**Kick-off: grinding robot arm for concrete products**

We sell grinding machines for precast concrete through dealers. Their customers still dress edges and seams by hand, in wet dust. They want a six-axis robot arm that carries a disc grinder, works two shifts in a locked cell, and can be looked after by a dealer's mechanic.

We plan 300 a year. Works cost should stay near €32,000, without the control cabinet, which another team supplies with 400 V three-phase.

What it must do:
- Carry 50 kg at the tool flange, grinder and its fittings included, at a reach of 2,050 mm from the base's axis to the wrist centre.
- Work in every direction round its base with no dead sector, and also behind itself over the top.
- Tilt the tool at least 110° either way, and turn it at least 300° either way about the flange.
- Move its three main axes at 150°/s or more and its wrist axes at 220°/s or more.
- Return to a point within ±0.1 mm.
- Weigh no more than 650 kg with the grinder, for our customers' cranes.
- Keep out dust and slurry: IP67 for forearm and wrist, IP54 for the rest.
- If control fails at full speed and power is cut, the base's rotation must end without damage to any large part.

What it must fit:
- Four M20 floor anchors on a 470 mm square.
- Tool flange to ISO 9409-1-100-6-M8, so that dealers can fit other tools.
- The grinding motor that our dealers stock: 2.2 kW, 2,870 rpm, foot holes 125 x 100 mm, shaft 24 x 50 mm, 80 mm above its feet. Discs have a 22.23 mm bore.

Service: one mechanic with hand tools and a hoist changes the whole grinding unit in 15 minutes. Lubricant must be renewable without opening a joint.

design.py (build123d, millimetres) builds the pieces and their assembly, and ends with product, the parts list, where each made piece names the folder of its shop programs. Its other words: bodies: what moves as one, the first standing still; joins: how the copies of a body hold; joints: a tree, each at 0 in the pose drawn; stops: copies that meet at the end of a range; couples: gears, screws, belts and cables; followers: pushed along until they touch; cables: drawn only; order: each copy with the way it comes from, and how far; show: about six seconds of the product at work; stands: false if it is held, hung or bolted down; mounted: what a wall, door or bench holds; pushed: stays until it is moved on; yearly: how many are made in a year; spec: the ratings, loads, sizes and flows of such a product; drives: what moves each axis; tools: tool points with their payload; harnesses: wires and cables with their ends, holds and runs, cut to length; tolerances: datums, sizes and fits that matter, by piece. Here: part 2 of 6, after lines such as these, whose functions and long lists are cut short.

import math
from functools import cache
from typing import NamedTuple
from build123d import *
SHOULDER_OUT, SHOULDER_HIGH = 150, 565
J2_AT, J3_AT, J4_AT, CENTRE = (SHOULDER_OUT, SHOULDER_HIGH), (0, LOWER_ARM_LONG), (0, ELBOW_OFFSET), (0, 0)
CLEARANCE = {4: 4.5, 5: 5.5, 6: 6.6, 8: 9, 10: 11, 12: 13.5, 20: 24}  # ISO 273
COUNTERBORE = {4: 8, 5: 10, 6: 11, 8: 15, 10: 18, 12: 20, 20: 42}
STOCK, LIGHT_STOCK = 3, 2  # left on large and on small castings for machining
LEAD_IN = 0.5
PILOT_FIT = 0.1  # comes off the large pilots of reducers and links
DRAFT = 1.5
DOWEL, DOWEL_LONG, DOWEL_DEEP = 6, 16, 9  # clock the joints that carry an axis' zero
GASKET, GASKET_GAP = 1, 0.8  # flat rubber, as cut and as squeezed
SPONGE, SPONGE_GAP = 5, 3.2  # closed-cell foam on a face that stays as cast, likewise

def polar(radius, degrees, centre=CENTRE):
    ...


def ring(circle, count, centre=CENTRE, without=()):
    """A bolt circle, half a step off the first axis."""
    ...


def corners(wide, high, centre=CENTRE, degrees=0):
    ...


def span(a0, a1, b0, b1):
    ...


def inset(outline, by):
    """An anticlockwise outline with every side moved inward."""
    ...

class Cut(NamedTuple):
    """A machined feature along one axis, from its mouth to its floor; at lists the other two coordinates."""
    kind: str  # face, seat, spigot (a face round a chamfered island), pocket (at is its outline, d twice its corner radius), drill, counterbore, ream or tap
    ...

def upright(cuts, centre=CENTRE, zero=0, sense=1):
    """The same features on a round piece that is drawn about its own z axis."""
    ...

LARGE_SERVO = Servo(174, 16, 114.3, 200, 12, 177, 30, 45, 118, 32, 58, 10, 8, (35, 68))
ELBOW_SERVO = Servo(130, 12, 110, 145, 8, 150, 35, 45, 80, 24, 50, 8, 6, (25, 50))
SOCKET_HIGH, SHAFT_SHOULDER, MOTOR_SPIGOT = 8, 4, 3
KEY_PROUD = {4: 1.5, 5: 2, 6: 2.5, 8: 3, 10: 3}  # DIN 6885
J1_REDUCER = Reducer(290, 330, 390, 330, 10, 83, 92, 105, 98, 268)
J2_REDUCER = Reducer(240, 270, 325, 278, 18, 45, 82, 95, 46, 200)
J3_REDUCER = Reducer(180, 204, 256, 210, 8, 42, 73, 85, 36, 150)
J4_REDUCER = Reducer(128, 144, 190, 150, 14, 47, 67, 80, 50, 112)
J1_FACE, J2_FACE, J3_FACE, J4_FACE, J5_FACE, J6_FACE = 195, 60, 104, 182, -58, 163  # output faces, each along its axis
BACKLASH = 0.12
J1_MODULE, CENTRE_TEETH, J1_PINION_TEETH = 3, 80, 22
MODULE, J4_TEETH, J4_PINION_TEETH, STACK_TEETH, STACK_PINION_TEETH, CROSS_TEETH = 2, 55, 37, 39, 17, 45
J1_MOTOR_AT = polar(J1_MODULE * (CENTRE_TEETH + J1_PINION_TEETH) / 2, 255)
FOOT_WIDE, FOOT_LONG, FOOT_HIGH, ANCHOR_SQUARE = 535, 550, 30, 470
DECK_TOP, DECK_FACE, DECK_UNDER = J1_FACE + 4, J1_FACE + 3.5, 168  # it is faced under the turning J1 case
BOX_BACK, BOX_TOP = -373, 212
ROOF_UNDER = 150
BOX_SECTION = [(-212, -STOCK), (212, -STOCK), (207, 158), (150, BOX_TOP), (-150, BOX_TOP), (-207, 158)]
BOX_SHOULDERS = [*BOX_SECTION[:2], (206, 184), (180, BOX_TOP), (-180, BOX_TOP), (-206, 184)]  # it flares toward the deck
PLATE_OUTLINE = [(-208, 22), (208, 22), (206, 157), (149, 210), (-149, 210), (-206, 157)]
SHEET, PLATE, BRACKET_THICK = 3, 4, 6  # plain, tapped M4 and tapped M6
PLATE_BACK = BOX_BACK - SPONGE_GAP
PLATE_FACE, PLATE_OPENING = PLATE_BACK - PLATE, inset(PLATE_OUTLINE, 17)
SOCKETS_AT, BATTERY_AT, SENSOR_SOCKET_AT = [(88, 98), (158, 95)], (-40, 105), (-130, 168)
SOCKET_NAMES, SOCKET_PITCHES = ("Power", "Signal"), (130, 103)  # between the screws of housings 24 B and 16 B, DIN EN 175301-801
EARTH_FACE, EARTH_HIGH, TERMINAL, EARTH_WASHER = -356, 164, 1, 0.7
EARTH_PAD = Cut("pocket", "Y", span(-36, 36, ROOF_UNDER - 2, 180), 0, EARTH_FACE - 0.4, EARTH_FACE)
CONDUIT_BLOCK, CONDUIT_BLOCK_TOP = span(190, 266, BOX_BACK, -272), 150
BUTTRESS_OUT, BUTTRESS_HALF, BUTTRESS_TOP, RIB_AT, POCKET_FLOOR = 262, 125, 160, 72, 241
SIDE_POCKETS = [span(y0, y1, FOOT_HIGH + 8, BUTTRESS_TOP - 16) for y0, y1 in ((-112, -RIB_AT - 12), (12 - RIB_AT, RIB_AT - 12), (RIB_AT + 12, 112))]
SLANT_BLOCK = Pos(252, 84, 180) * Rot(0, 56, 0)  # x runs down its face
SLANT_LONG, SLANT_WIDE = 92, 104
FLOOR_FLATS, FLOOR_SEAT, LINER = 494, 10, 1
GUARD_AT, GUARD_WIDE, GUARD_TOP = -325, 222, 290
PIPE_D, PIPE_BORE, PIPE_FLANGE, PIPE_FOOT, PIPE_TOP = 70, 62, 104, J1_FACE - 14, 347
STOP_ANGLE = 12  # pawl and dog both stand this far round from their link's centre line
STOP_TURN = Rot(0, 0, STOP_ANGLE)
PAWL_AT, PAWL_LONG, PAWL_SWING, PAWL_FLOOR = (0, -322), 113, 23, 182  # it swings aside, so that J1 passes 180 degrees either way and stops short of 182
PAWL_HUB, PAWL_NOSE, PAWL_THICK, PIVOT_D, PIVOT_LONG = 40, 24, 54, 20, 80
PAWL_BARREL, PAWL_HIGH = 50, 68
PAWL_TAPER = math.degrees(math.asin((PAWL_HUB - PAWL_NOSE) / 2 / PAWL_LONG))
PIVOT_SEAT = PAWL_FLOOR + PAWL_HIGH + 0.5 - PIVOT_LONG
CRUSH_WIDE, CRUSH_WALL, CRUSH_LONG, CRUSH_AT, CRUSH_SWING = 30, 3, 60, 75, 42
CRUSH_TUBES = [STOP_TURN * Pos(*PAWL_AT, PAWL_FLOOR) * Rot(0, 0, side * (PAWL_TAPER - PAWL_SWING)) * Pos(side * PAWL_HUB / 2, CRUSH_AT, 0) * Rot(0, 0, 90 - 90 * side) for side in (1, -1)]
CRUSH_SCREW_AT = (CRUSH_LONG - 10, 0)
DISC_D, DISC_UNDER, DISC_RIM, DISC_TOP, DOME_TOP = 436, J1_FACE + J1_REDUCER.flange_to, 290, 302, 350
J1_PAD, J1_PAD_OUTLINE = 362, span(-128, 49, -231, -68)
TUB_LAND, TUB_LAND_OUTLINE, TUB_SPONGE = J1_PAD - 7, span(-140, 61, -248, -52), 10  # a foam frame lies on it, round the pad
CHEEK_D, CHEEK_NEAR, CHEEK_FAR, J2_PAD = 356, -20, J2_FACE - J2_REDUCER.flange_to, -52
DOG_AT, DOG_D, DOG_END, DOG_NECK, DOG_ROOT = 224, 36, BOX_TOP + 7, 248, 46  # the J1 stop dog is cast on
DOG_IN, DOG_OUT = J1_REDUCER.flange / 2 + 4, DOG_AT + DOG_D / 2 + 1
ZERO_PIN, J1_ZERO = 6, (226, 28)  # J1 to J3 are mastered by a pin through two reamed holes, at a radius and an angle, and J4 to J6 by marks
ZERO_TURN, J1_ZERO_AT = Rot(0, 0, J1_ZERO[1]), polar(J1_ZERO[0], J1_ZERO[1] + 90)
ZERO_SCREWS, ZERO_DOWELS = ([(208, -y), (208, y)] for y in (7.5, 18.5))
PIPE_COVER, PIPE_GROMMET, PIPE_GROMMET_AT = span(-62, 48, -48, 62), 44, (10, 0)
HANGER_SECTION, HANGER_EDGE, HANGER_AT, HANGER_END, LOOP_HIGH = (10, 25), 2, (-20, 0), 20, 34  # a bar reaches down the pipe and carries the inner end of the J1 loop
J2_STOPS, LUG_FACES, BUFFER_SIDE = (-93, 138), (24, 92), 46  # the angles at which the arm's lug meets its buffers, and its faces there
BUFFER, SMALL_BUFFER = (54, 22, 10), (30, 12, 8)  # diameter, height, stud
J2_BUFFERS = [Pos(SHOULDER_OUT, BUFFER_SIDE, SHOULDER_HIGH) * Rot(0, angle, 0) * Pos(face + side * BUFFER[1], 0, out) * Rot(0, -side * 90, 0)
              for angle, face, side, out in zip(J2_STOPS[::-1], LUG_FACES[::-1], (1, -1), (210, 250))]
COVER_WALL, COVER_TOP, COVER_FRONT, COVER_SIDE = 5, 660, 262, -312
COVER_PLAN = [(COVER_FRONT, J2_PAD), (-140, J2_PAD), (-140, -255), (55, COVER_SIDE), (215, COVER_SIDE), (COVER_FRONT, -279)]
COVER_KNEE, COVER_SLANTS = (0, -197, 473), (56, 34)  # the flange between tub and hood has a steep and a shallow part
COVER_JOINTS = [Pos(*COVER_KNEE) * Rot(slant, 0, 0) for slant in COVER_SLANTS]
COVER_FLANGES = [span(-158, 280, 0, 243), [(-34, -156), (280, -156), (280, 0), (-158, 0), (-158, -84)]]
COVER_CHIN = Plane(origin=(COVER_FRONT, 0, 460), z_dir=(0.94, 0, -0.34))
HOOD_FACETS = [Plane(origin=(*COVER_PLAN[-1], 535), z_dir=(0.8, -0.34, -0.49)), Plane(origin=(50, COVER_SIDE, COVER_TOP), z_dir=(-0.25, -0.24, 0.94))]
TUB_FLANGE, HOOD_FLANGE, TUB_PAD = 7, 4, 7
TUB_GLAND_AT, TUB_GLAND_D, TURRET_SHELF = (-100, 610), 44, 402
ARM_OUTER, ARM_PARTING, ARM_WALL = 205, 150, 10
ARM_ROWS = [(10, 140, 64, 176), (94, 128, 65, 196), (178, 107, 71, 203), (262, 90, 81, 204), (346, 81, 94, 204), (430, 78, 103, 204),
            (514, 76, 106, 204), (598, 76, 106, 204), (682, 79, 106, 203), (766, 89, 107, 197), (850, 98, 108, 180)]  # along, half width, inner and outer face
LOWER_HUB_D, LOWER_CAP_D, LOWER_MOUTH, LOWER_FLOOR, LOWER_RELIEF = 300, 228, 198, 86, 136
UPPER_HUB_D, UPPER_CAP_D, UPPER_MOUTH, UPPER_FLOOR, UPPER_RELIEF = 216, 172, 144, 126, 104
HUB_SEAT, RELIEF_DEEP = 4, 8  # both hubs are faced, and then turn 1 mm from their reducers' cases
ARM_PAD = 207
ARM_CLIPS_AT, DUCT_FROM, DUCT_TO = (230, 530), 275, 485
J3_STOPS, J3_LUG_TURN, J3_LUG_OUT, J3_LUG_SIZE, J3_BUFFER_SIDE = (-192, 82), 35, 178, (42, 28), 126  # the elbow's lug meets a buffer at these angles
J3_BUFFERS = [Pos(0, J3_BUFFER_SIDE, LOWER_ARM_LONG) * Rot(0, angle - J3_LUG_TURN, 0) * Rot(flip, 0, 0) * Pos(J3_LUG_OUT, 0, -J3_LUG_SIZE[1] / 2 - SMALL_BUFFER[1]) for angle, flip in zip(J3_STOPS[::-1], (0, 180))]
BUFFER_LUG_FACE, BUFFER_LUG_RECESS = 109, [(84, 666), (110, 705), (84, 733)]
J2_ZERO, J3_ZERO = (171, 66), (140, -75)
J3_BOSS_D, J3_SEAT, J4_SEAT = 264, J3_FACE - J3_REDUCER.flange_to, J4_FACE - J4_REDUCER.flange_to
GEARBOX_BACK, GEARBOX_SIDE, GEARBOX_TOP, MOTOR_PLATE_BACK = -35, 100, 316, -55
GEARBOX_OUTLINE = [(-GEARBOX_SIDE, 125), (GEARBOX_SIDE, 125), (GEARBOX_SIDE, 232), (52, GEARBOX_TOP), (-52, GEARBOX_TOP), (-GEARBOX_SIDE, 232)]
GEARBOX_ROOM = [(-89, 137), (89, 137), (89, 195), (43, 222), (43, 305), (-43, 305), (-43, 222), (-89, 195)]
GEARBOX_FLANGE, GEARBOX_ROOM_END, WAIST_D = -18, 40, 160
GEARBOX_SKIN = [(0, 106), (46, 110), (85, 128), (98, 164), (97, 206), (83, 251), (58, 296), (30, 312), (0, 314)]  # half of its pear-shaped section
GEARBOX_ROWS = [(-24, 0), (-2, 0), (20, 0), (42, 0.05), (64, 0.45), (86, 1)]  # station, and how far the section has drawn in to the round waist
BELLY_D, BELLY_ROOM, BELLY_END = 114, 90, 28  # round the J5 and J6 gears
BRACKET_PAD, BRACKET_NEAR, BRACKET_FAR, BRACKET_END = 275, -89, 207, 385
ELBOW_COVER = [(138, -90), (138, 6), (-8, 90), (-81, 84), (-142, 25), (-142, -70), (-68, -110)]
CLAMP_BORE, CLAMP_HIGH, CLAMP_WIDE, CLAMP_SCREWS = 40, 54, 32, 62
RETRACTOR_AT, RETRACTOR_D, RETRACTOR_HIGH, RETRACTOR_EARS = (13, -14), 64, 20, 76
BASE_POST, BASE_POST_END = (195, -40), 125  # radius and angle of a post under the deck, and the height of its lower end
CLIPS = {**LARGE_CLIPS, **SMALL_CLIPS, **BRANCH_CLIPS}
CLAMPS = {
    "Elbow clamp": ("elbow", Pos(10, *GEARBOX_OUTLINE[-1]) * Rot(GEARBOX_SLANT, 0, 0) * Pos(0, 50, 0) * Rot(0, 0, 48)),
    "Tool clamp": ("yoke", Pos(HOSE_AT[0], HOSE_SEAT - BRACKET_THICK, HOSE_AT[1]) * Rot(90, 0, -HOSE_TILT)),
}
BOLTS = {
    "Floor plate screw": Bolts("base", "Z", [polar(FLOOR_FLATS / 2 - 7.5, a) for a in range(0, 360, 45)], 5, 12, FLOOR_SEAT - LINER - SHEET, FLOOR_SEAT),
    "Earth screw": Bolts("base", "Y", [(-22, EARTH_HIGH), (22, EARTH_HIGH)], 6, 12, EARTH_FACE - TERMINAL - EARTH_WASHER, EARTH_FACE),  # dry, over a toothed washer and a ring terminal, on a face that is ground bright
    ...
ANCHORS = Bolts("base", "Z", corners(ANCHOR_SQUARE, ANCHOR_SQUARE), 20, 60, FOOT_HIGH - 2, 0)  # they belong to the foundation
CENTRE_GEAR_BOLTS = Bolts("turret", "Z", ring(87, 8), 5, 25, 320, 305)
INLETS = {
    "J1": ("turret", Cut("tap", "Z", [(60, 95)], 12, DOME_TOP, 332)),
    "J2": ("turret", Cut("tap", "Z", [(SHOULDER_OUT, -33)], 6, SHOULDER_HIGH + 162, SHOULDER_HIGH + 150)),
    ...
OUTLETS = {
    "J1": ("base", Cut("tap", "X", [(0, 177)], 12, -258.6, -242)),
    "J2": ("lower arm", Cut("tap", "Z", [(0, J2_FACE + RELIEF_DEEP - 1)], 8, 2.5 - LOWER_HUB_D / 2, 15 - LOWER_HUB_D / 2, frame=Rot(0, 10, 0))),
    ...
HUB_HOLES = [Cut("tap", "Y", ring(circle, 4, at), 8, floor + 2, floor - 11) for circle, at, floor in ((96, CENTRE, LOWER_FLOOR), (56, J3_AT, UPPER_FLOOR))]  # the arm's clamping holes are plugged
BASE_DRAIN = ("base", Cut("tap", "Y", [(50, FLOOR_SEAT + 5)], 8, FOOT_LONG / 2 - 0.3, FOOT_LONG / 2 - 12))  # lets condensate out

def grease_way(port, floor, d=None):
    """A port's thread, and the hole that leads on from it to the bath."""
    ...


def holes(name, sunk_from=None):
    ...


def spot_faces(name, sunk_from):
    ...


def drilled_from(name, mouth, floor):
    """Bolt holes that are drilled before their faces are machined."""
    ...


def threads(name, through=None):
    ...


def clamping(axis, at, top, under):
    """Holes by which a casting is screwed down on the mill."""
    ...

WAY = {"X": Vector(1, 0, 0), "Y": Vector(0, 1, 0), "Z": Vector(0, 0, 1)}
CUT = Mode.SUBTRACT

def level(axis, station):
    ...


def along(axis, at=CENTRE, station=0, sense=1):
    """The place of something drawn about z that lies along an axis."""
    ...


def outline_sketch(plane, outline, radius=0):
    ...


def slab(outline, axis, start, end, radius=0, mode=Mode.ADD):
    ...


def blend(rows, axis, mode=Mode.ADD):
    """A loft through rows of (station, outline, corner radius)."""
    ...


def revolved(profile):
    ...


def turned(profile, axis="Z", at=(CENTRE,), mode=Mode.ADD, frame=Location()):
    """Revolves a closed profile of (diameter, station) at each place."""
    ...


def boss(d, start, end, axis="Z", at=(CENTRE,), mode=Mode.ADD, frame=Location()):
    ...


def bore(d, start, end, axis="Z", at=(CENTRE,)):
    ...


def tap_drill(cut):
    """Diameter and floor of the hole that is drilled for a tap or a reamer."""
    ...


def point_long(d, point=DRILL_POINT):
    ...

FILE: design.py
def machine(cuts):
    """Takes the listed features out of the piece."""
    cutters = []
    for c in cuts:
        if c.kind == "pocket":
            extrude(outline_sketch(Plane(c.frame * level(c.axis, c.mouth).location), c.at, c.d / 2), amount=c.floor - c.mouth, dir=way(c.frame, WAY[c.axis]), mode=CUT)
            continue
        if c.kind == "seat":
            profile = [(0, c.mouth), (c.d + 2 * LEAD_IN, c.mouth), (c.d, c.mouth - c.up * LEAD_IN), (c.d, c.floor), (0, c.floor)]
        elif c.kind == "spigot":
            profile = [(c.island - 2 * LEAD_IN, c.mouth), (c.d, c.mouth), (c.d, c.floor), (c.island, c.floor), (c.island, c.mouth - c.up * LEAD_IN)]
        elif c.kind in ("face", "counterbore"):
            profile = [(c.island, c.mouth), (c.d, c.mouth), (c.d, c.floor), (c.island, c.floor)]
        else:
            d, floor = tap_drill(c)
            step = [(d, c.floor), (d, floor)] if d != c.d else []
            profile = [(0, c.mouth), (c.d, c.mouth), (c.d, c.floor), *step, (0, floor - c.up * point_long(d, c.point))]
        cutters += copies([c.frame * along(c.axis, at) for at in c.at], revolved(profile))
    if cutters:
        add(cutters, mode=CUT)


def copies(frames, piece):
    return [frame * piece for frame in frames]


def spot(frame, *point):
    return tuple((frame * Pos(*point)).position)


def way(frame, direction):
    return tuple(Vector(spot(frame, *direction)) - frame.position)


class Round(NamedTuple):
    """A turned piece: its outside and its bore as (diameter, station), both from the low end up."""
    outside: list
    inside: list

    @property
    def profile(self):
        return self.outside + (self.inside or [(0, self.outside[0][1]), (0, self.outside[-1][1])])[::-1]


def steps(start, *lengths, lead=-LEAD_IN):
    """A stepped diameter from (diameter, end station) pairs, chamfered at both ends; a bore takes a positive lead."""
    points = []
    for d, end in lengths:
        points += [(d, start), (d, end)]
        start = end
    (d0, z0), (d1, z1) = points[0], points[-1]
    first = [(d0 + 2 * lead, z0), (d0, z0 + abs(lead))] if d0 else [(0, z0)]
    last = [(d1, z1 - abs(lead)), (d1 + 2 * lead, z1)] if d1 else [(0, z1)]
    return first + points[1:-1] + last


def bores(start, *lengths):
    return steps(start, *lengths, lead=LEAD_IN)


def keyway_top(shaft, key):
    return shaft / 2 + KEY_PROUD[key] + 0.3


def keyway(shaft, key, start, end):
    slab(span(0, keyway_top(shaft, key), -key / 2, key / 2), "Z", start, end, mode=CUT)


def fitted_key(shaft, key, start, end):
    slab(span(shaft / 2 - 2, shaft / 2 + KEY_PROUD[key], -key / 2, key / 2), "Z", start, end)


def tooth_angle(module, teeth, radius, backlash=BACKLASH):
    """Half the angle that an involute tooth of 20 degrees takes up at a radius."""
    pitch = module * teeth / 2
    roll = [math.acos(min(1, pitch * math.cos(math.radians(20)) / r)) for r in (pitch, radius)]
    return math.degrees((math.pi * module / 2 - backlash) / (2 * pitch) + math.tan(roll[0]) - roll[0] - math.tan(roll[1]) + roll[1])


def spur_teeth(module, teeth, start, end):
    """Cuts the gaps into a turned blank; a tooth stands on +x."""
    pitch = module * teeth / 2
    root, tip = pitch - 1.25 * module, pitch + 1.1 * module
    foot = max(root + 0.1, pitch * math.cos(math.radians(20)))
    left, right = ([polar(r, side * (180 / teeth - tooth_angle(module, teeth, r))) for r in (root, foot, pitch, tip)] for side in (1, -1))
    with BuildSketch(Plane.XY.offset(start)) as gap:
        with BuildLine():
            Polyline(left[1], left[0], right[0], right[1])
            ThreePointArc(*right[1:])
            Polyline(right[3], (tip + 1, 0), left[3])
            ThreePointArc(*left[1:])
        make_face()
    cutter = extrude(gap.sketch, amount=end - start, dir=WAY["Z"], mode=Mode.PRIVATE)
    with PolarLocations(0, teeth, 180 / teeth):
        add(cutter, mode=CUT)


def tip_d(teeth, module=MODULE):
    return module * (teeth + 2)


class Strip(NamedTuple):
    """Bent sheet: the corner points of its middle, seen along the axis of its bends; the inner radius is 1.25 thicknesses."""
    axis: str
    path: list
    thick: float
    start: float
    end: float

    @property
    def radius(self):
        return 1.25 * self.thick


def folded(strip):
    with BuildSketch(level(strip.axis, strip.start)) as section:
        with BuildLine():
            for side in (-1, 1):
                run = [Vector(b) - Vector(a) for a, b in zip(strip.path, strip.path[1:])]
                ends = [Vector(p) + Vector(-d.Y, d.X).normalized() * side * strip.thick / 2 for p, d in ((strip.path[0], run[0]), (strip.path[-1], run[-1]))]
                radii = [strip.radius + strip.thick * (a.cross(b).Z * side < 0) for a, b in zip(run, run[1:])]
                FilletPolyline(ends[0], *inset(strip.path, side * strip.thick / 2)[1:-1], ends[1], radius=radii)
                if side > 0:
                    Line(ends[0], Vector(strip.path[0]) * 2 - ends[0])
                    Line(ends[1], Vector(strip.path[-1]) * 2 - ends[1])
        make_face()
    extrude(section.sketch, amount=strip.end - strip.start, dir=WAY[strip.axis])


# ---------------------------------------------------------------- base
def octagon(flats):
    return ring(flats / math.cos(math.pi / 8), 8)


@cache
def base_skin():
    with BuildPart() as skin:
        foot = corners(FOOT_WIDE, FOOT_LONG)
        blend([(-STOCK, foot, 30), (FOOT_HIGH, inset(foot, 1), 29)], "Z")
        blend([(0, octagon(488), 40), (165, octagon(474), 40), (DECK_TOP, octagon(424), 40)], "Z")
        blend([(BOX_BACK, BOX_SECTION, 0), (-320, BOX_SECTION, 0), (-264, BOX_SHOULDERS, 0), (-100, BOX_SHOULDERS, 0)], "Y")  # connector box
        turned([(0, DECK_TOP), (J1_REDUCER.flange + 24, DECK_TOP), (J1_REDUCER.flange + 36, BOX_TOP), (0, BOX_TOP)], mode=CUT)
        turned([(0, DECK_UNDER), (J1_REDUCER.nose + 8, DECK_UNDER), (J1_REDUCER.nose + 5, DECK_FACE + STOCK), (0, DECK_FACE + STOCK)])
        blend([(195, span(122, 156, -304, -280), 3), (BOX_TOP + 3, span(123, 155, -303, -281), 3)], "Z")  # pad for a mastering fixture
        turned([(0, 172), (24, 172), (22, DECK_TOP), (0, DECK_TOP)], at=[J1_ZERO_AT])
        buttress = corners(2 * BUTTRESS_OUT, 2 * BUTTRESS_HALF)
        blend([(0, inset(buttress, -3), 8), (BUTTRESS_TOP, buttress, 8), (DECK_TOP - 1, corners(430, 2 * BUTTRESS_HALF - 24), 8)], "Z")
        boss(28, OUTLETS["J1"][1].mouth, -215, "X", OUTLETS["J1"][1].at)
        blend([(-STOCK, CONDUIT_BLOCK, 6), (CONDUIT_BLOCK_TOP, CONDUIT_BLOCK, 6)], "Z")
        top, toe, heel = (spot(SLANT_BLOCK, x, 0, z)[::2] for x, z in ((0, 0), (SLANT_LONG, 0), (SLANT_LONG, -24)))
        slab([(POCKET_FLOOR - 12, top[1]), (POCKET_FLOOR - 12, heel[1]), heel, toe, top], "Y", SLANT_BLOCK.position.Y - SLANT_WIDE / 2, SLANT_BLOCK.position.Y + SLANT_WIDE / 2, 4)
        turned([(0, ANCHORS.head), (COUNTERBORE[20] - 1, ANCHORS.head), (COUNTERBORE[20], FOOT_HIGH), (0, FOOT_HIGH)], at=ANCHORS.at, mode=CUT)
    return skin.part


@cache
def base_pockets():
    """Cored from outside: between the ribs of both buttresses, in the conduit block and in the slanted block."""
    with BuildPart() as pockets:
        for side in (-1, 1):
            for outline in SIDE_POCKETS:
                slab(outline, "X", side * POCKET_FLOOR, side * (BUTTRESS_OUT + 4), 8)
        slab(corners(SLANT_WIDE, 100, (SLANT_BLOCK.position.Y, spot(SLANT_BLOCK, SLANT_LONG, 0, -24)[2] + 50)), "X", POCKET_FLOOR, BUTTRESS_OUT + 4, mode=CUT)
        for start in (BOX_BACK + 20, BOX_BACK + 61):
            slab(span(start, start + 31, FOOT_HIGH - 12, CONDUIT_BLOCK_TOP - 28), "X", 213, CONDUIT_BLOCK[1][0] + 1, 8)
        extrude(outline_sketch(Plane(SLANT_BLOCK), span(24, SLANT_LONG - 18, 12 - SLANT_WIDE / 2, 12), 5), amount=14, both=True)
    return pockets.part


@cache
def base_room():
    with BuildPart() as room:
        blend([(-STOCK, octagon(464), 30), (145, octagon(450), 30), (DECK_UNDER, octagon(410), 30)], "Z")
        slab(PLATE_OPENING, "Y", BOX_BACK, -125, 10)
        slab(span(-170, 170, -200, -100), "Z", DECK_UNDER, BOX_TOP, mode=CUT)
        slab(span(-200, 200, -338, -181), "Z", ROOF_UNDER, BOX_TOP, mode=CUT)  # carries the pawl and its crush tubes
        boss(PIPE_BORE - 2 * STOCK, DECK_UNDER - 1, DECK_FACE + STOCK)
        blend([(z, corners(56 + grow, 22 + grow, polar(BASE_POST[0] - 12, BASE_POST[1]), BASE_POST[1]), 5) for z, grow in ((BASE_POST_END, 0), (DECK_UNDER + 1, 3))], "Z", CUT)  # for the harness clip
        slab(span(-78, 104, EARTH_FACE + 2, PAWL_AT[1]), "Z", ROOF_UNDER, BOX_TOP, 3, CUT)
        slab(span(-34, 34, EARTH_PAD.mouth, PAWL_AT[1]), "Z", ROOF_UNDER, 178, mode=CUT)  # for the earth screws
    return room.part


BASE_UNDERSIDE = [Cut("pocket", "Z", span(-285, 285, -390, 290), 20, -STOCK, 0), Cut("pocket", "Z", octagon(FLOOR_FLATS + 2), 40, 0, FLOOR_SEAT), *threads("Floor plate screw")]
PAWL_WALL = [polar(run, 90 - CRUSH_SWING + PAWL_TAPER, polar(PAWL_HUB / 2, PAWL_TAPER - CRUSH_SWING, PAWL_AT)) for run in (10, 128)] + [(52, PAWL_AT[1] + 128)]
PIVOT_THREAD = Cut("tap", "Z", [PAWL_AT], 16, PIVOT_SEAT, ROOF_UNDER - 4.5, frame=STOP_TURN)
J1_DRAIN = Cut("pocket", "Z", span(-129, 5 - J1_REDUCER.crank_circle / 2, -5.5, 5.5), 10, J1_FACE, 176)  # under the carrier, inside its O-ring
BASE_DECK = [
    Cut("face", "Z", [CENTRE], J1_REDUCER.nose + 10, DECK_FACE + STOCK, DECK_FACE, void=50),
    Cut("seat", "Z", [CENTRE], J1_REDUCER.carrier, DECK_FACE, J1_FACE, void=50),
    Cut("seat", "Z", [CENTRE], PIPE_FLANGE, J1_FACE, PIPE_FOOT - GASKET_GAP, void=50),
    Cut("face", "Z", [CENTRE], PIPE_BORE, PIPE_FOOT - GASKET_GAP, DECK_UNDER - 1, void=50),
    Cut("pocket", "Z", span(-66, 44, PAWL_AT[1] - PAWL_BARREL / 2 - 2, -275), 50, BOX_TOP, PAWL_FLOOR, frame=STOP_TURN),
    Cut("pocket", "Z", PAWL_WALL + [(-x, y) for x, y in PAWL_WALL[::-1]], 24, BOX_TOP, PAWL_FLOOR, frame=STOP_TURN),
    *[Cut("pocket", "Z", span(0, CRUSH_LONG, -25, 25), 20, BOX_TOP - PAWL_FLOOR, 0, frame=frame) for frame in CRUSH_TUBES],  # with room for the folds
    Cut("seat", "Z", [PAWL_AT], PIVOT_D, PAWL_FLOOR, PIVOT_SEAT, frame=STOP_TURN),
    Cut("ream", "Z", [J1_ZERO_AT], ZERO_PIN, DECK_TOP, DECK_TOP - 12),
    J1_DRAIN, *threads("Pipe screw"), *threads("Crush tube screw"), *threads("Guard screw"),
]
BASE_CLAMPING = clamping("Z", BOLTS["J1 carrier screw"].at, DECK_FACE + STOCK, DECK_UNDER)  # pilots of bolt holes, so none stays open
FOOT_CLAMPING = clamping("Z", ANCHORS.at, ANCHORS.head, -STOCK)
BASE_SIDES = [*ANCHORS.holes(), *threads("J1 carrier screw", DECK_UNDER), *threads("Connector plate screw"), *threads("Earth screw"), *threads("Base clip screw"), *threads("Foot clip screw"), PIVOT_THREAD,
              *[Cut("tap", "X", [(-RIB_AT, 126), (-RIB_AT, 60), (RIB_AT, 60)], 10, s * (BUTTRESS_OUT + 3), s * (BUTTRESS_OUT - 16)) for s in (-1, 1)],  # for the lifting brackets
              Cut("tap", "Z", [(248, -292)], 12, CONDUIT_BLOCK_TOP, CONDUIT_BLOCK_TOP - 18), *grease_way(OUTLETS["J1"], -120), *grease_way(BASE_DRAIN, 226)]


def make_base():
    with BuildPart() as base:
        add(base_skin())
        add(base_room(), mode=CUT)
        add(base_pockets(), mode=CUT)
        machine([*BASE_UNDERSIDE, *BASE_DECK, EARTH_PAD, *BASE_SIDES])
    return base.part


def make_floor_plate():
    """Shuts the base from below."""
    with BuildPart() as plate:
        slab(octagon(FLOOR_FLATS), "Z", FLOOR_SEAT - LINER - SHEET, FLOOR_SEAT - LINER, 20)
        machine(holes("Floor plate screw"))
    return plate.part


def make_floor_liner():
    """The slack of the J1 loop glides on it."""
    with BuildPart() as liner:
        slab(octagon(FLOOR_FLATS), "Z", FLOOR_SEAT - LINER, FLOOR_SEAT, 20)
        machine(holes("Floor plate screw"))
    return liner.part


CONNECTOR_PLATE_THREADS = [c for name in ("Socket", "Battery box", "Sensor socket", "Plate earth") for c in threads(f"{name} screw", PLATE_BACK)]


def make_connector_plate():
    with BuildPart() as plate:
        slab(PLATE_OUTLINE, "Y", PLATE_FACE, PLATE_BACK, 6)
        for at, pitch in zip(SOCKETS_AT, SOCKET_PITCHES):
            slab(corners(35, pitch - 21, at), "Y", PLATE_FACE, PLATE_BACK, 3, CUT)
        slab(corners(80, 75, BATTERY_AT), "Y", PLATE_FACE, PLATE_BACK, 3, CUT)
        bore(22, PLATE_FACE, PLATE_BACK, "Y", [SENSOR_SOCKET_AT])
        machine(holes("Connector plate screw") + CONNECTOR_PLATE_THREADS)
    return plate.part


def make_connector_gasket():
    with BuildPart() as gasket:
        slab(PLATE_OUTLINE, "Y", *gasket_under(BOX_BACK, SPONGE, SPONGE_GAP), 6)
        slab(PLATE_OPENING, "Y", *gasket_under(BOX_BACK, SPONGE, SPONGE_GAP), 10, CUT)
        machine(holes("Connector plate screw"))
    return gasket.part


PAWL_BORE = [Cut("ream", "Z", [CENTRE], PIVOT_D, PAWL_HIGH, -1)]
PAWL_FACES = [Cut("face", "Z", [CENTRE], PAWL_BARREL + 6, face + side * LIGHT_STOCK, face) for face, side in ((0, -1), (PAWL_HIGH, 1))]


@cache
def pawl_casting():
    with BuildPart() as casting:
        with BuildSketch(Plane.XY.offset(1)):
            with Locations((0, PAWL_LONG)):
                Circle(PAWL_NOSE / 2)
            flank = [polar(PAWL_HUB / 2, PAWL_TAPER), polar(PAWL_NOSE / 2, PAWL_TAPER, (0, PAWL_LONG))]
            Polygon(*flank, *[(-x, y) for x, y in flank[::-1]], align=None)
        extrude(amount=PAWL_THICK)
        turned(Round(steps(-LIGHT_STOCK, (PAWL_BARREL, PAWL_HIGH + LIGHT_STOCK), lead=-3.5), []).profile)
    return casting.part


def make_stop_pawl():
    """An upright barrel with an arm, which the dog pushes over until it lies against a crush tube."""
    with BuildPart() as pawl:
        add(pawl_casting())
        machine(PAWL_FACES + PAWL_BORE)
    return pawl.part


CRUSH_HOLES = [Cut("drill", "Z", [CRUSH_SCREW_AT], COUNTERBORE[5], CRUSH_WIDE, CRUSH_WIDE - CRUSH_WALL - 1), Cut("drill", "Z", [CRUSH_SCREW_AT], CLEARANCE[5], 0, CRUSH_WALL + 1)]


def make_crush_tube():
    section = corners(CRUSH_WIDE, CRUSH_WIDE, (0, CRUSH_WIDE / 2))
    with BuildPart() as tube:
        slab(section, "X", 0, CRUSH_LONG, 2 * CRUSH_WALL)  # EN 10219
        slab(inset(section, CRUSH_WALL), "X", 0, CRUSH_LONG, CRUSH_WALL, CUT)
        machine(CRUSH_HOLES)
    return tube.part


GUARD = Strip("Y", [(s * x, z) for s in (-1, 1) for x, z in [(142, BOX_TOP + 2), (GUARD_WIDE / 2 - 2, BOX_TOP + 2), (GUARD_WIDE / 2 - 2, GUARD_TOP - 2)][::-s]], PLATE, GUARD_AT - 22, GUARD_AT + 22)
GUARD_HOLES = [*holes("Guard screw"), Cut("drill", "Z", [(x, GUARD_AT) for x in (-15, 15, 70)], CLEARANCE[6], GUARD_TOP, GUARD_TOP - 5)]


def make_guard():
    with BuildPart() as guard:
        folded(GUARD)
        machine(GUARD_HOLES)
    return guard.part


CABLE_PIPE = Round(steps(PIPE_FOOT, (PIPE_FLANGE - PILOT_FIT, PIPE_FOOT + 5), (PIPE_D, PIPE_TOP)), steps(PIPE_FOOT, (PIPE_BORE, PIPE_TOP), lead=1.5))


def make_cable_pipe():
    with BuildPart() as pipe:
        turned(CABLE_PIPE.profile)
        machine(holes("Pipe screw"))
    return pipe.part


def gasket_under(face, thick=GASKET, gap=GASKET_GAP):
    middle = face - gap / 2
    return middle - thick / 2, middle + thick / 2


def make_pipe_gasket():
    with BuildPart() as gasket:
        turned(span(PIPE_BORE + 4, PIPE_FLANGE - 1, *gasket_under(PIPE_FOOT)))
        machine(holes("Pipe screw"))
    return gasket.part


CENTRE_GEAR_TEETH = (J1_MODULE, CENTRE_TEETH, 306, 328)
CENTRE_GEAR = Round(steps(302, (116, 306), (tip_d(CENTRE_TEETH, J1_MODULE), 328)), bores(302, (J1_REDUCER.sun, 305), (75, 320), (200, 328)))


def make_centre_gear():
    with BuildPart() as gear:
        turned(CENTRE_GEAR.profile)
        spur_teeth(*CENTRE_GEAR_TEETH)
        machine(CENTRE_GEAR_BOLTS.holes())
    return gear.part


J1_PINION_END = LARGE_SERVO.shaft_long + 1
J1_PINION_GEAR = (J1_MODULE, J1_PINION_TEETH, 32, J1_PINION_END)
J1_PINION = Round(steps(SHAFT_SHOULDER, (50, 32), (tip_d(J1_PINION_TEETH, J1_MODULE), J1_PINION_END)), bores(SHAFT_SHOULDER, (LARGE_SERVO.shaft, J1_PINION_END)))
J1_PINION_KEY = (LARGE_SERVO.shaft, LARGE_SERVO.key, SHAFT_SHOULDER, J1_PINION_END)


def keyed_gear(blank, teeth, key, cuts=()):
    with BuildPart() as gear:
        turned(blank.profile)
        spur_teeth(*teeth)
        keyway(*key)
        machine(cuts)
    return gear.part


def make_j1_pinion():
    return keyed_gear(J1_PINION, J1_PINION_GEAR, J1_PINION_KEY)


# ---------------------------------------------------------------- turret
@cache
def turret_casting():
    under = DISC_UNDER - STOCK
    with BuildPart() as casting:
        turned([(0, under), (DISC_D, under), (DISC_D, DISC_RIM - 2), (DISC_D - 4, DISC_RIM), (398, DISC_RIM), (390, DISC_TOP), (338, DISC_TOP), (326, DOME_TOP - 10), (308, DOME_TOP), (0, DOME_TOP)])
        blend([(DISC_RIM - 4, corners(116, 116, J1_MOTOR_AT), 50), (334, J1_PAD_OUTLINE, 12), (J1_PAD + STOCK, J1_PAD_OUTLINE, 12)], "Z")
        slab(TUB_LAND_OUTLINE, "Z", TUB_LAND - 10, TUB_LAND, 12)
        turned([(0, J2_PAD - STOCK), (308, J2_PAD - STOCK), (316, CHEEK_NEAR - 4), (324, CHEEK_NEAR), (CHEEK_D - 6, CHEEK_NEAR), (CHEEK_D, CHEEK_NEAR + 3), (CHEEK_D, CHEEK_FAR + STOCK), (0, CHEEK_FAR + STOCK)], "Y", [J2_AT])
        slab([(52, DISC_RIM - 2), (205, DISC_RIM - 2), (262, 385), (318, 510), (30, 470), (52, 410)], "Y", CHEEK_NEAR + 1, CHEEK_FAR - 1, 8)  # the cheek's leg
        slab([(56, DISC_RIM), (172, DISC_RIM), (250, 460), (56, 460)], "Y", J2_PAD + 4, CHEEK_NEAR + 2, 8)
        for x in (70, 125):
            slab([(10, DOME_TOP - 8), (80, DOME_TOP - 8), (10, 396)], "X", x, x + 14)  # ribs
        for frame, deep in zip(J2_BUFFERS, (36, 30)):
            boss(BUFFER[0], -deep, 0, frame=frame)
        slab([(125, DISC_RIM), (196, DISC_RIM), (212, 318), (182, 352), (125, 352)], "Y", BUFFER_SIDE - 20, BUFFER_SIDE + 20, 4)
        slab([(-100, 548), (-100, 528), (-22, 468), (4, 474), (-21, 548)], "Y", CHEEK_FAR, 62, 4)  # carries the rear buffer
        slab([(-48, 546), (-48, 491), (-22, 471), (2, 476), (-23, 546)], "Y", CHEEK_NEAR + 4, CHEEK_FAR + 1, 3)
        extrude(outline_sketch(Plane(STOP_TURN).offset(under), span(185, DOG_OUT, -DOG_ROOT / 2, DOG_ROOT / 2), 14), amount=DISC_TOP - 1 - under)  # carries the stop dog
        extrude(outline_sketch(Plane(STOP_TURN).offset(under), span(DOG_IN, DOG_OUT, -DOG_ROOT / 2, DOG_ROOT / 2), 14), amount=DOG_NECK - under)
        boss(DOG_D, DOG_END - STOCK, DOG_NECK, at=[polar(DOG_AT, STOP_ANGLE)])
        slab(span(296, 324, 522, 612), "Y", -34, CHEEK_NEAR + 2, 5)  # pad for the J2 limit dog
        boss(22, SHOULDER_HIGH + 150, SHOULDER_HIGH + 162, at=INLETS["J2"][1].at)
        turned([(0, under), (322, under), (322, 285), (300, 285), (292, 326), (272, 336), (80, 336), (80, DOME_TOP), (0, DOME_TOP)], mode=CUT)  # gear room
        bore(84, DISC_RIM + 1, J1_PAD + STOCK, at=[J1_MOTOR_AT])  # its floor stays 4.6 under the button head of the pinion's screw
        turned([(0, J2_PAD - STOCK), (60, J2_PAD - STOCK), (60, -39), (226, -39), (234, -21), (270, -21), (270, CHEEK_FAR + STOCK), (0, CHEEK_FAR + STOCK)], "Y", [J2_AT], CUT)
    return casting.part


TURRET_RIM_CLAMPING = clamping("Z", [polar(208, a) for a in (54, 126, 198, 324)], DISC_RIM, DISC_UNDER - STOCK)
TURRET_BOLT_HOLES = [drilled_from("J1 case screw", DISC_TOP, DISC_UNDER - STOCK - 1)]
TURRET_UNDERSIDE = [Cut("face", "Z", [polar(DOG_AT, STOP_ANGLE)], DOG_D + 12, DOG_END - STOCK - 0.5, DOG_END),
                    Cut("face", "Z", [CENTRE], J1_REDUCER.flange + 2, DISC_UNDER - STOCK, DISC_UNDER, void=316), Cut("seat", "Z", [CENTRE], J1_REDUCER.pilot, DISC_UNDER, 288, void=290),
                    Cut("pocket", "Z", span(180, 232, -28, 28), 20, DISC_UNDER - STOCK, DISC_UNDER, frame=ZERO_TURN), Cut("ream", "Z", ZERO_DOWELS, DOWEL, DISC_UNDER, DISC_RIM + 1, frame=ZERO_TURN)]
TURRET_TOP = [
    Cut("pocket", "Z", inset(J1_PAD_OUTLINE, -0.5), 20, J1_PAD + STOCK, J1_PAD),
    Cut("seat", "Z", [J1_MOTOR_AT], LARGE_SERVO.pilot, J1_PAD, J1_PAD - 5, void=80),
    spot_faces("J1 case screw", DISC_TOP),
]
PIPE_SEAL_SEAT = [Cut("seat", "Z", [CENTRE], 90, 336, 346, void=76)]
TURRET_CHEEK = [Cut("face", "Y", [J2_AT], J2_REDUCER.flange + 1, CHEEK_FAR + STOCK, CHEEK_FAR, void=264), Cut("seat", "Y", [J2_AT], J2_REDUCER.pilot, CHEEK_FAR, -24, void=224), *threads("J2 case screw"),
                Cut("ream", "Y", [polar(*J2_ZERO, J2_AT)], ZERO_PIN, CHEEK_FAR + STOCK, CHEEK_NEAR - 1)]
TURRET_MOTOR_SIDE = [Cut("face", "Y", [J2_AT], 316, J2_PAD - STOCK, J2_PAD, void=56), Cut("seat", "Y", [J2_AT], LARGE_SERVO.pilot, J2_PAD, J2_PAD + 5, void=56), *threads("J2 motor screw", -39), *threads("Tub screw")]
TURRET_JIG = [*holes("Zero block screw"), *threads("J1 motor screw"), *threads("Turret bracket screw"), *threads("Pipe cover screw"), INLETS["J1"][1],
              *grease_way(INLETS["J2"], SHOULDER_HIGH + 110),
              *[Cut("tap", "Z", [CENTRE], BUFFER[2], 0, -16, frame=frame) for frame in J2_BUFFERS], Cut("tap", "Y", [(314, 536), (314, 598)], 6, -34, -24),
              Cut("tap", "Y", [(127, 686), *corners(22, 16, (193, 690))], 6, J2_PAD, J2_PAD + 10),  # for a limit switch
              Cut("drill", "Y", [polar(171, a, J2_AT) for a in (51, 76, 96, 110, 135)], CLEARANCE[5], CHEEK_FAR + STOCK, CHEEK_NEAR - 1)]


def make_turret():
    with BuildPart() as turret:
        add(turret_casting())
        machine(TURRET_RIM_CLAMPING + TURRET_BOLT_HOLES + TURRET_UNDERSIDE + PIPE_SEAL_SEAT + TURRET_TOP + TURRET_CHEEK + TURRET_MOTOR_SIDE + TURRET_JIG)
    return turret.part


ZERO_BLOCK_SECTION, ZERO_BLOCK_AT, ZERO_BLOCK_END = (35, 50), (216.5, 0), 242
ZERO_BLOCK_HOLES = upright(threads("Zero block screw")) + [Cut("ream", "Z", [(J1_ZERO[0], 0)], ZERO_PIN, DISC_UNDER, ZERO_BLOCK_END - 1), Cut("ream", "Z", ZERO_DOWELS, DOWEL, DISC_UNDER, ZERO_BLOCK_END - 1)]


def make_zero_block():
    with BuildPart() as block:
        slab(corners(*ZERO_BLOCK_SECTION, ZERO_BLOCK_AT), "Z", ZERO_BLOCK_END, DISC_UNDER)
        machine(ZERO_BLOCK_HOLES)
    return block.part


def make_pipe_cover():
    """Turns with the turret; its grommet keeps the harness off the pipe's lip, and is potted with PUR between the cables, which shuts the pipe."""
    with BuildPart() as cover:
        slab(PIPE_COVER, "Z", DOME_TOP, DOME_TOP + COVER_WALL, 8)
        bore(PIPE_GROMMET, DOME_TOP, DOME_TOP + COVER_WALL, at=[PIPE_GROMMET_AT])
        machine(holes("Pipe cover screw") + holes("Hanger screw"))
    return cover.part


HANGER_THREADS = threads("Hanger screw") + threads("Hanger clip screw", -HANGER_SECTION[0])


def make_loop_hanger():
    """The harness goes down the pipe beside it and turns with it, so that this stretch is not twisted."""
    with BuildPart() as hanger:
        slab(corners(*HANGER_SECTION, HANGER_AT), "Z", HANGER_END, DOME_TOP, HANGER_EDGE)
        machine(HANGER_THREADS)
    return hanger.part


TUB_GASKET_OUTLINES = (TUB_LAND_OUTLINE, 12), (inset(J1_PAD_OUTLINE, -0.5), 12.5)


def make_tub_gasket():
    """Shuts the slot between the tub's floor and the J1 motor."""
    with BuildPart() as gasket:
        for (outline, radius), mode in zip(TUB_GASKET_OUTLINES, (Mode.ADD, CUT)):
            slab(outline, "Z", *gasket_under(J1_PAD, TUB_SPONGE, J1_PAD - TUB_LAND), radius, mode)
    return gasket.part


def shoulder_box(wall, facets=()):
    """The body that tub and hood are cut from, or with a wall the room inside it."""
    with BuildPart() as box:
        slab(inset(COVER_PLAN, wall), "Z", J1_PAD + wall, COVER_TOP - wall)
        for facet in (COVER_CHIN, *facets):
            split(bisect_by=facet.offset(-wall), keep=Keep.BOTTOM)
        fillet(box.edges(), 3 if wall else 4)
    return box.part


def flanged_half(box, side, thick):
    """What lies above (1) or under (-1) the joint, with its flange and 2 of stock."""
    mitre = Plane(Pos(*COVER_KNEE) * Rot(sum(COVER_SLANTS) / 2 - 90, 0, 0))
    parts = []
    for joint, flange, keep in zip(COVER_JOINTS, COVER_FLANGES, (Keep.TOP, Keep.BOTTOM)):
        past_knee = [(x, y or (-20 if keep is Keep.TOP else 20)) for x, y in flange]
        with BuildPart(mode=Mode.PRIVATE) as part:
            add(box)
            split(bisect_by=Plane(joint), keep=Keep.TOP if side > 0 else Keep.BOTTOM)
            extrude(outline_sketch(Plane(joint).offset(-2 * side), past_knee, 8), amount=thick + 2, dir=way(joint, (0, 0, side)))
            split(bisect_by=mitre, keep=keep)
        parts.append(part.part)
    return parts


def joint_faces(side, past_knee):
    return [Cut("pocket", "Z", [(x, y if y0 else math.copysign(past_knee, y)) for (x, y), (_, y0) in zip(inset(flange, -12), flange)], 20, -2 * side, 0, frame=joint) for joint, flange in zip(COVER_JOINTS, COVER_FLANGES)]


HOOD_SCREWS = ("Hood screw", "Hood foot screw")

@cache
def tub_casting():
    with BuildPart() as tub:
        add(flanged_half(shoulder_box(0), -1, TUB_FLANGE))
        add(shoulder_box(COVER_WALL), mode=CUT)
        slab(corners(177, 177, J1_MOTOR_AT), "Z", J1_PAD - 1, J1_PAD + COVER_WALL + 3, 8, CUT)
        slab(corners(177, 177, J2_AT), "Y", J2_PAD + 1, J2_PAD - COVER_WALL - 3, 8, CUT)
        bore(TUB_GLAND_D, J2_PAD + 1, J2_PAD - COVER_WALL - 1, "Y", [TUB_GLAND_AT])
        for name in ("Tub clip", "Wall clip"):
            boss(16, -TUB_PAD, -1, at=BOLTS[f"{name} screw"].at, frame=CLIPS[name][1])
    return tub.part


TUB_JOINT = [[face, *threads(name, -TUB_FLANGE)] for face, name in zip(joint_faces(-1, 0), HOOD_SCREWS)]
TUB_JIG = holes("Tub screw") + threads("Tub clip screw", -TUB_PAD) + threads("Wall clip screw", -TUB_PAD)


def make_shoulder_tub():
    with BuildPart() as tub:
        add(tub_casting())
        machine(sum(TUB_JOINT, TUB_JIG))
    return tub.part


@cache
def hood_casting():
    with BuildPart() as hood:
        add(flanged_half(shoulder_box(0, HOOD_FACETS), 1, HOOD_FLANGE))
        add(shoulder_box(COVER_WALL, HOOD_FACETS), mode=CUT)
    return hood.part


HOOD_JOINT = [[face, drilled_from(name, 0, HOOD_FLANGE + 0.5)] for face, name in zip(joint_faces(1, 12), HOOD_SCREWS)]


def make_shoulder_hood():
    with BuildPart() as hood:
        add(hood_casting())
        machine(sum(HOOD_JOINT, []))
    return hood.part


TURRET_BRACKET = Strip("X", [(64, TURRET_SHELF - 3), (108, TURRET_SHELF - 3), (108, DOME_TOP + 3), (BRACKET_FAR + 3, DOME_TOP + 3), (BRACKET_FAR + 3, 428)], BRACKET_THICK, -125, 30)
TURRET_BRACKET_THREADS = threads("Turret clip screw", -BRACKET_THICK) + threads("Shoulder clip screw", -BRACKET_THICK)


def make_turret_bracket():
    with BuildPart() as bracket:
        folded(TURRET_BRACKET)
        slab([(-130, 120), (-25, 165), (-25, 220), (-130, 220)], "Z", DOME_TOP, 430, mode=CUT)
        machine(holes("Turret bracket screw") + TURRET_BRACKET_THREADS)
    return bracket.part


# ---------------------------------------------------------------- lower arm
def arm_beam(wall):
    slope = math.tan(math.radians(DRAFT + 1))
    rows = []
    for station, half, inner, outer in ARM_ROWS:
        half, inner, outer = half - wall, inner + wall, outer - wall
        side = [(half - slope * (ARM_PARTING - inner), inner), (half, ARM_PARTING), (half - slope * (outer - ARM_PARTING), outer)]
        with BuildSketch(level("Z", station)) as section:
            Polygon(*side, *[(-x, y) for x, y in side[::-1]], align=None)
            fillet([v for v in section.vertices() if abs(v.Y - ARM_PARTING) > 1], 16 - wall)
        rows.append(section.sketch)
    loft(rows)


def drafted(outline, start, end, radius):
    """A pad or lug along y that tapers away from the parting."""
    blend([(start, outline, radius), (end, inset(outline, abs(end - start) * math.tan(math.radians(2))), radius)], "Y")


@cache
def arm_skin():
    with BuildPart() as skin:
        arm_beam(0)
        for at, d, seat, rim, cap, relief in ((CENTRE, LOWER_HUB_D, J2_FACE, 182, LOWER_CAP_D, LOWER_RELIEF), (J3_AT, UPPER_HUB_D, J3_FACE, 186, UPPER_CAP_D, UPPER_RELIEF)):
            face = seat - HUB_SEAT - STOCK
            turned([(0, face), (d - 22, face), (d - 6, seat + 1), (d, ARM_PARTING), (d - 2, rim - 10), (d - 8, rim - 3), (d - 22, rim), (cap + 10, rim + 2), (cap + 2, rim + 6), (cap, ARM_OUTER + STOCK), (0, ARM_OUTER + STOCK)], "Y", [at])
            turned([(0, face), (relief + 4, face), (relief - 8, seat + RELIEF_DEEP), (0, seat + RELIEF_DEEP)], "Y", [at], CUT)
        drafted([(LUG_FACES[0] - 2.2, 188), (LUG_FACES[1] + 2.2, 180), (LUG_FACES[1] + 2.2, 284), (LUG_FACES[0] - 2.2, 284)], 110, 22, 5)  # J2 stop lug
        drafted([(62, 180), (LUG_FACES[1] + 3.6, 179), (LUG_FACES[1] + 3.6, 285), (62, 285)], ARM_PARTING, 108, 5)
        drafted([(40, 160), (92, 136), (102, 160), (50, 184)], 90, 28, 4)  # for the mastering pin
        seat = [spot(J3_BUFFERS[0], x, 0, 1.8)[::2] for x in (22, -24)]
        for side in (-1, 1):
            drafted([(side * x, z) for x, z in [(62, 650), (84, 655), *seat, (62, seat[1][1])]][::side], ARM_PARTING, BUFFER_LUG_FACE, 4)  # lugs for the J3 buffers
            recess = [(side * x, z) for x, z in BUFFER_LUG_RECESS][::side]
            blend([(BUFFER_LUG_FACE, recess, 4), (BUFFER_LUG_FACE + 7, inset(recess, 1.5), 3)], "Y", CUT)
        for station in (*ARM_CLIPS_AT, DUCT_FROM + 20, DUCT_TO - 20):
            drafted(corners(104, 26, (0, station)), 196, ARM_PAD + 2, 6)
    return skin.part


@cache
def arm_room():
    with BuildPart() as room:
        arm_beam(ARM_WALL)
        for at, d, floor, mouth in ((CENTRE, LOWER_HUB_D, LOWER_FLOOR + 2, LOWER_MOUTH), (J3_AT, UPPER_HUB_D, UPPER_FLOOR + 2, UPPER_MOUTH)):
            bore(d - 12, 40, floor, "Y", [at])
            turned([(0, floor), (d - 40, floor), (d - 28, floor + 6), (d - 28, 162), (d - 44, 171), (mouth, 174), (mouth, ARM_OUTER + STOCK), (0, ARM_OUTER + STOCK)], "Y", [at])
    return room.part


ARM_CLAMPING = [c for hole, seat in zip(HUB_HOLES, (J2_FACE, J3_FACE)) for c in clamping("Y", hole.at, hole.mouth, seat + RELIEF_DEEP)]
ARM_BOLT_HOLES = [drilled_from(f"{axis} carrier screw", floor + 2, seat - HUB_SEAT - STOCK - 1) for axis, floor, seat in (("J2", LOWER_FLOOR, J2_FACE), ("J3", UPPER_FLOOR, J3_FACE))]
ARM_JOINT_SIDE = [*[c for at, d, seat, reducer, relief in ((CENTRE, LOWER_HUB_D, J2_FACE, J2_REDUCER, LOWER_RELIEF), (J3_AT, UPPER_HUB_D, J3_FACE, J3_REDUCER, UPPER_RELIEF))
                    for c in (Cut("face", "Y", [at], d, seat - HUB_SEAT - STOCK, seat - HUB_SEAT, void=relief - 4), Cut("seat", "Y", [at], reducer.carrier, seat - HUB_SEAT, seat, void=relief - 4))],
                  Cut("pocket", "Y", corners(26, 90, polar(J2_REDUCER.flange / 2 + 2.5 - 13, J2_ZERO[1]), J2_ZERO[1]), 20, 28, J2_FACE - HUB_SEAT),  # the mastering lug clears the J2 case by 2.5
                  Cut("ream", "Y", [polar(*J2_ZERO)], ZERO_PIN, 28, 40), Cut("ream", "Y", [polar(*J3_ZERO, J3_AT)], ZERO_PIN, 106, 112)]
BUFFER_SEATS = [Cut("pocket", "Y", [spot(frame, x, 0, z)[::2] for x, z in span(-24, 34, 0, 18)], 16, 108, J3_BUFFER_SIDE + 17) for frame in J3_BUFFERS]
ARM_JIG = [Cut("tap", "Z", [CENTRE], SMALL_BUFFER[2], 0, -14, frame=frame) for frame in J3_BUFFERS] + HUB_HOLES + grease_way(OUTLETS["J2"], 8 - LOWER_RELIEF / 2, 6.5) + grease_way(OUTLETS["J3"], 8 - UPPER_RELIEF / 2, 6.5)
ARM_CAP_SIDE = [
    Cut("face", "Y", [CENTRE], LOWER_CAP_D + 6, ARM_OUTER + STOCK, ARM_OUTER, void=LOWER_MOUTH - 4),
    Cut("face", "Y", [J3_AT], UPPER_CAP_D + 6, ARM_OUTER + STOCK, ARM_OUTER, void=UPPER_MOUTH - 4),
    *[Cut("pocket", "Y", corners(116, 34, (0, station)), 20, ARM_PAD + 2, ARM_PAD) for station in (*ARM_CLIPS_AT, DUCT_FROM + 20, DUCT_TO - 20)],
    Cut("pocket", "Y", span(-36, 36, -172, 1.5 - LOWER_HUB_D / 2), 20, ARM_PARTING + 28, ARM_PARTING - 15),  # takes the gate off
    spot_faces("J2 carrier screw", LOWER_FLOOR + 2), spot_faces("J3 carrier screw", UPPER_FLOOR + 2),
    *threads("Lower cap screw"), *threads("Upper cap screw"), *threads("Duct screw", 194), *threads("Lower clip screw", -14), *threads("Upper clip screw", -14),
]


def make_lower_arm():
    with BuildPart() as arm:
        add(arm_skin())
        add(arm_room(), mode=CUT)
        machine(ARM_CLAMPING + ARM_BOLT_HOLES + ARM_JOINT_SIDE + BUFFER_SEATS + ARM_CAP_SIDE + ARM_JIG)
    return arm.part


def hub_cap(d, screws, centre):
    with BuildPart() as cap:
        boss(d, 0, SHEET)
        machine(upright(holes(screws), centre, ARM_OUTER))
    return cap.part


def make_lower_cap():
    return hub_cap(LOWER_CAP_D, "Lower cap screw", CENTRE)


def make_upper_cap():
    return hub_cap(UPPER_CAP_D, "Upper cap screw", J3_AT)


CABLE_DUCT = Strip("Z", [(s * x, ARM_PAD + y) for s in (-1, 1) for x, y in [(50, 1), (26, 1), (26, 38)][::-s]], 2, DUCT_FROM, DUCT_TO)


def make_cable_duct():
    with BuildPart() as duct:
        folded(CABLE_DUCT)
        machine(holes("Duct screw"))
    return duct.part


# ---------------------------------------------------------------- elbow
def gearbox_section(station, drawn_in):
    axis = Vector(J4_AT)
    half = [Vector(p) * (1 - drawn_in) + (axis + (Vector(p) - axis).normalized() * WAIST_D / 2) * drawn_in for p in GEARBOX_SKIN]
    with BuildSketch(level("X", station)) as section:
        with BuildLine():
            Spline(*half, *[(-p.X, p.Y) for p in half[-2:0:-1]], periodic=True)
        make_face()
    return section.sketch


@cache
def elbow_casting():
    back, front, far = GEARBOX_BACK - STOCK, J4_SEAT + STOCK, J3_SEAT + STOCK
    with BuildPart() as casting:
        slab(GEARBOX_OUTLINE, "X", back, GEARBOX_FLANGE, 12)
        loft([gearbox_section(*row) for row in GEARBOX_ROWS])
        slab(span(GEARBOX_FLANGE - 4, 56, 202, 225), "Y", -GEARBOX_SIDE, -60, 8)  # pad for the junction bracket
        boss(22, 80, GEARBOX_SIDE, "Y", OUTLETS["gearbox"][1].at)
        boss(24, 290, GEARBOX_TOP, at=INLETS["J4"][1].at)
        slab(corners(RETRACTOR_EARS + 14, 24, RETRACTOR_AT), "Z", 284, GEARBOX_TOP, 8)
        extrude(outline_sketch(Plane(CLAMPS["Elbow clamp"][1]), corners(CLAMP_SCREWS + 18, 24), 10), amount=-22)
        turned([(0, 4), (136, 4), (150, 14), (162, 84), (J4_REDUCER.flange, 108), (J4_REDUCER.flange + 2, front), (0, front)], "X", [J4_AT])
        slab(span(-56, 56, 215, BRACKET_PAD), "X", 92, 132, 6)
        slab([(40, 20), (128, 0), (132, 110), (40, 110)], "Y", 14, 40, 8)  # web between the two barrels
        slab(corners(*J3_LUG_SIZE, polar(J3_LUG_OUT, J3_LUG_TURN), J3_LUG_TURN), "Y", 56, J3_BUFFER_SIDE + 16, 4)  # J3 stop lug
        blend([(30, [(104, 86), (134, 76), (136, 132), (104, 132)], 4), (72, [(104, 86), (142, 82), (136, 132), (104, 132)], 4), (102, [(122, 96), (142, 84), (136, 114), (122, 108)], 4)], "Y")
        bore(J4_REDUCER.flange + 10, front, J4_FACE, "X", [J4_AT])
        bore(J3_REDUCER.flange + 6, far, GEARBOX_SIDE + 5, "Y")
        turned([(0, -STOCK), (J3_BOSS_D - 8, -STOCK), (J3_BOSS_D, 4), (J3_BOSS_D, J3_SEAT - 2), (J3_REDUCER.flange + 2, far), (0, far)], "Y")
        boss(22, -J3_BOSS_D / 2 - 3, -120, "X", INLETS["J3"][1].at)
        slab(corners(44, 26, polar(134, -75), 15), "Y", 6, 44, 4)  # for the mastering pin
        slab(corners(28, 6, polar(148.5, -75), 15), "Y", 13, 37, 1, CUT)  # the sunk field in it
        boss(BELLY_D, back, BELLY_END, "X", [J4_AT])
        slab(inset(GEARBOX_OUTLINE, -3), "X", MOTOR_PLATE_BACK - 5, back, mode=CUT)
        bore(BELLY_D + 6, MOTOR_PLATE_BACK - 20, back, "X", [J4_AT])
        bore(BELLY_ROOM, back, BELLY_END, "X", [J4_AT])
        slab(GEARBOX_ROOM, "X", back, GEARBOX_ROOM_END, 16, CUT)
        turned([(0, 15), (120, 15), (128, 80), (138, 112), (142, 117), (142, front), (0, front)], "X", [J4_AT], CUT)
        turned([(0, -STOCK), (50, -STOCK), (50, 15), (168, 15), (176, 33), (202, 33), (202, far), (0, far)], "Y", mode=CUT)
    return casting.part


ELBOW_CLAMPING = [c for side in (-56, 56) for c in clamping("Y", [(104, 268)], side, 1)] + clamping("Y", [(123, 64)], 40, 14) + clamping("Y", [polar(*J3_ZERO)], 44, 6)
ELBOW_J3_SIDE = [Cut("face", "Y", [CENTRE], J3_REDUCER.flange + 5, J3_SEAT + STOCK, J3_SEAT, void=196), Cut("seat", "Y", [CENTRE], J3_REDUCER.pilot, J3_SEAT, 30, void=166), *threads("J3 case screw")]
ELBOW_ZERO = [Cut("ream", "Y", [polar(*J3_ZERO)], ZERO_PIN, 44, 5)]
ELBOW_MOTOR_SIDE = [Cut("pocket", "Y", inset(ELBOW_COVER, -2), 20, -STOCK, 0), Cut("seat", "Y", [CENTRE], ELBOW_SERVO.pilot, 0, 5, void=46), *threads("J3 motor screw", 15), *threads("Elbow cover screw"), *threads("Junction bracket screw")]
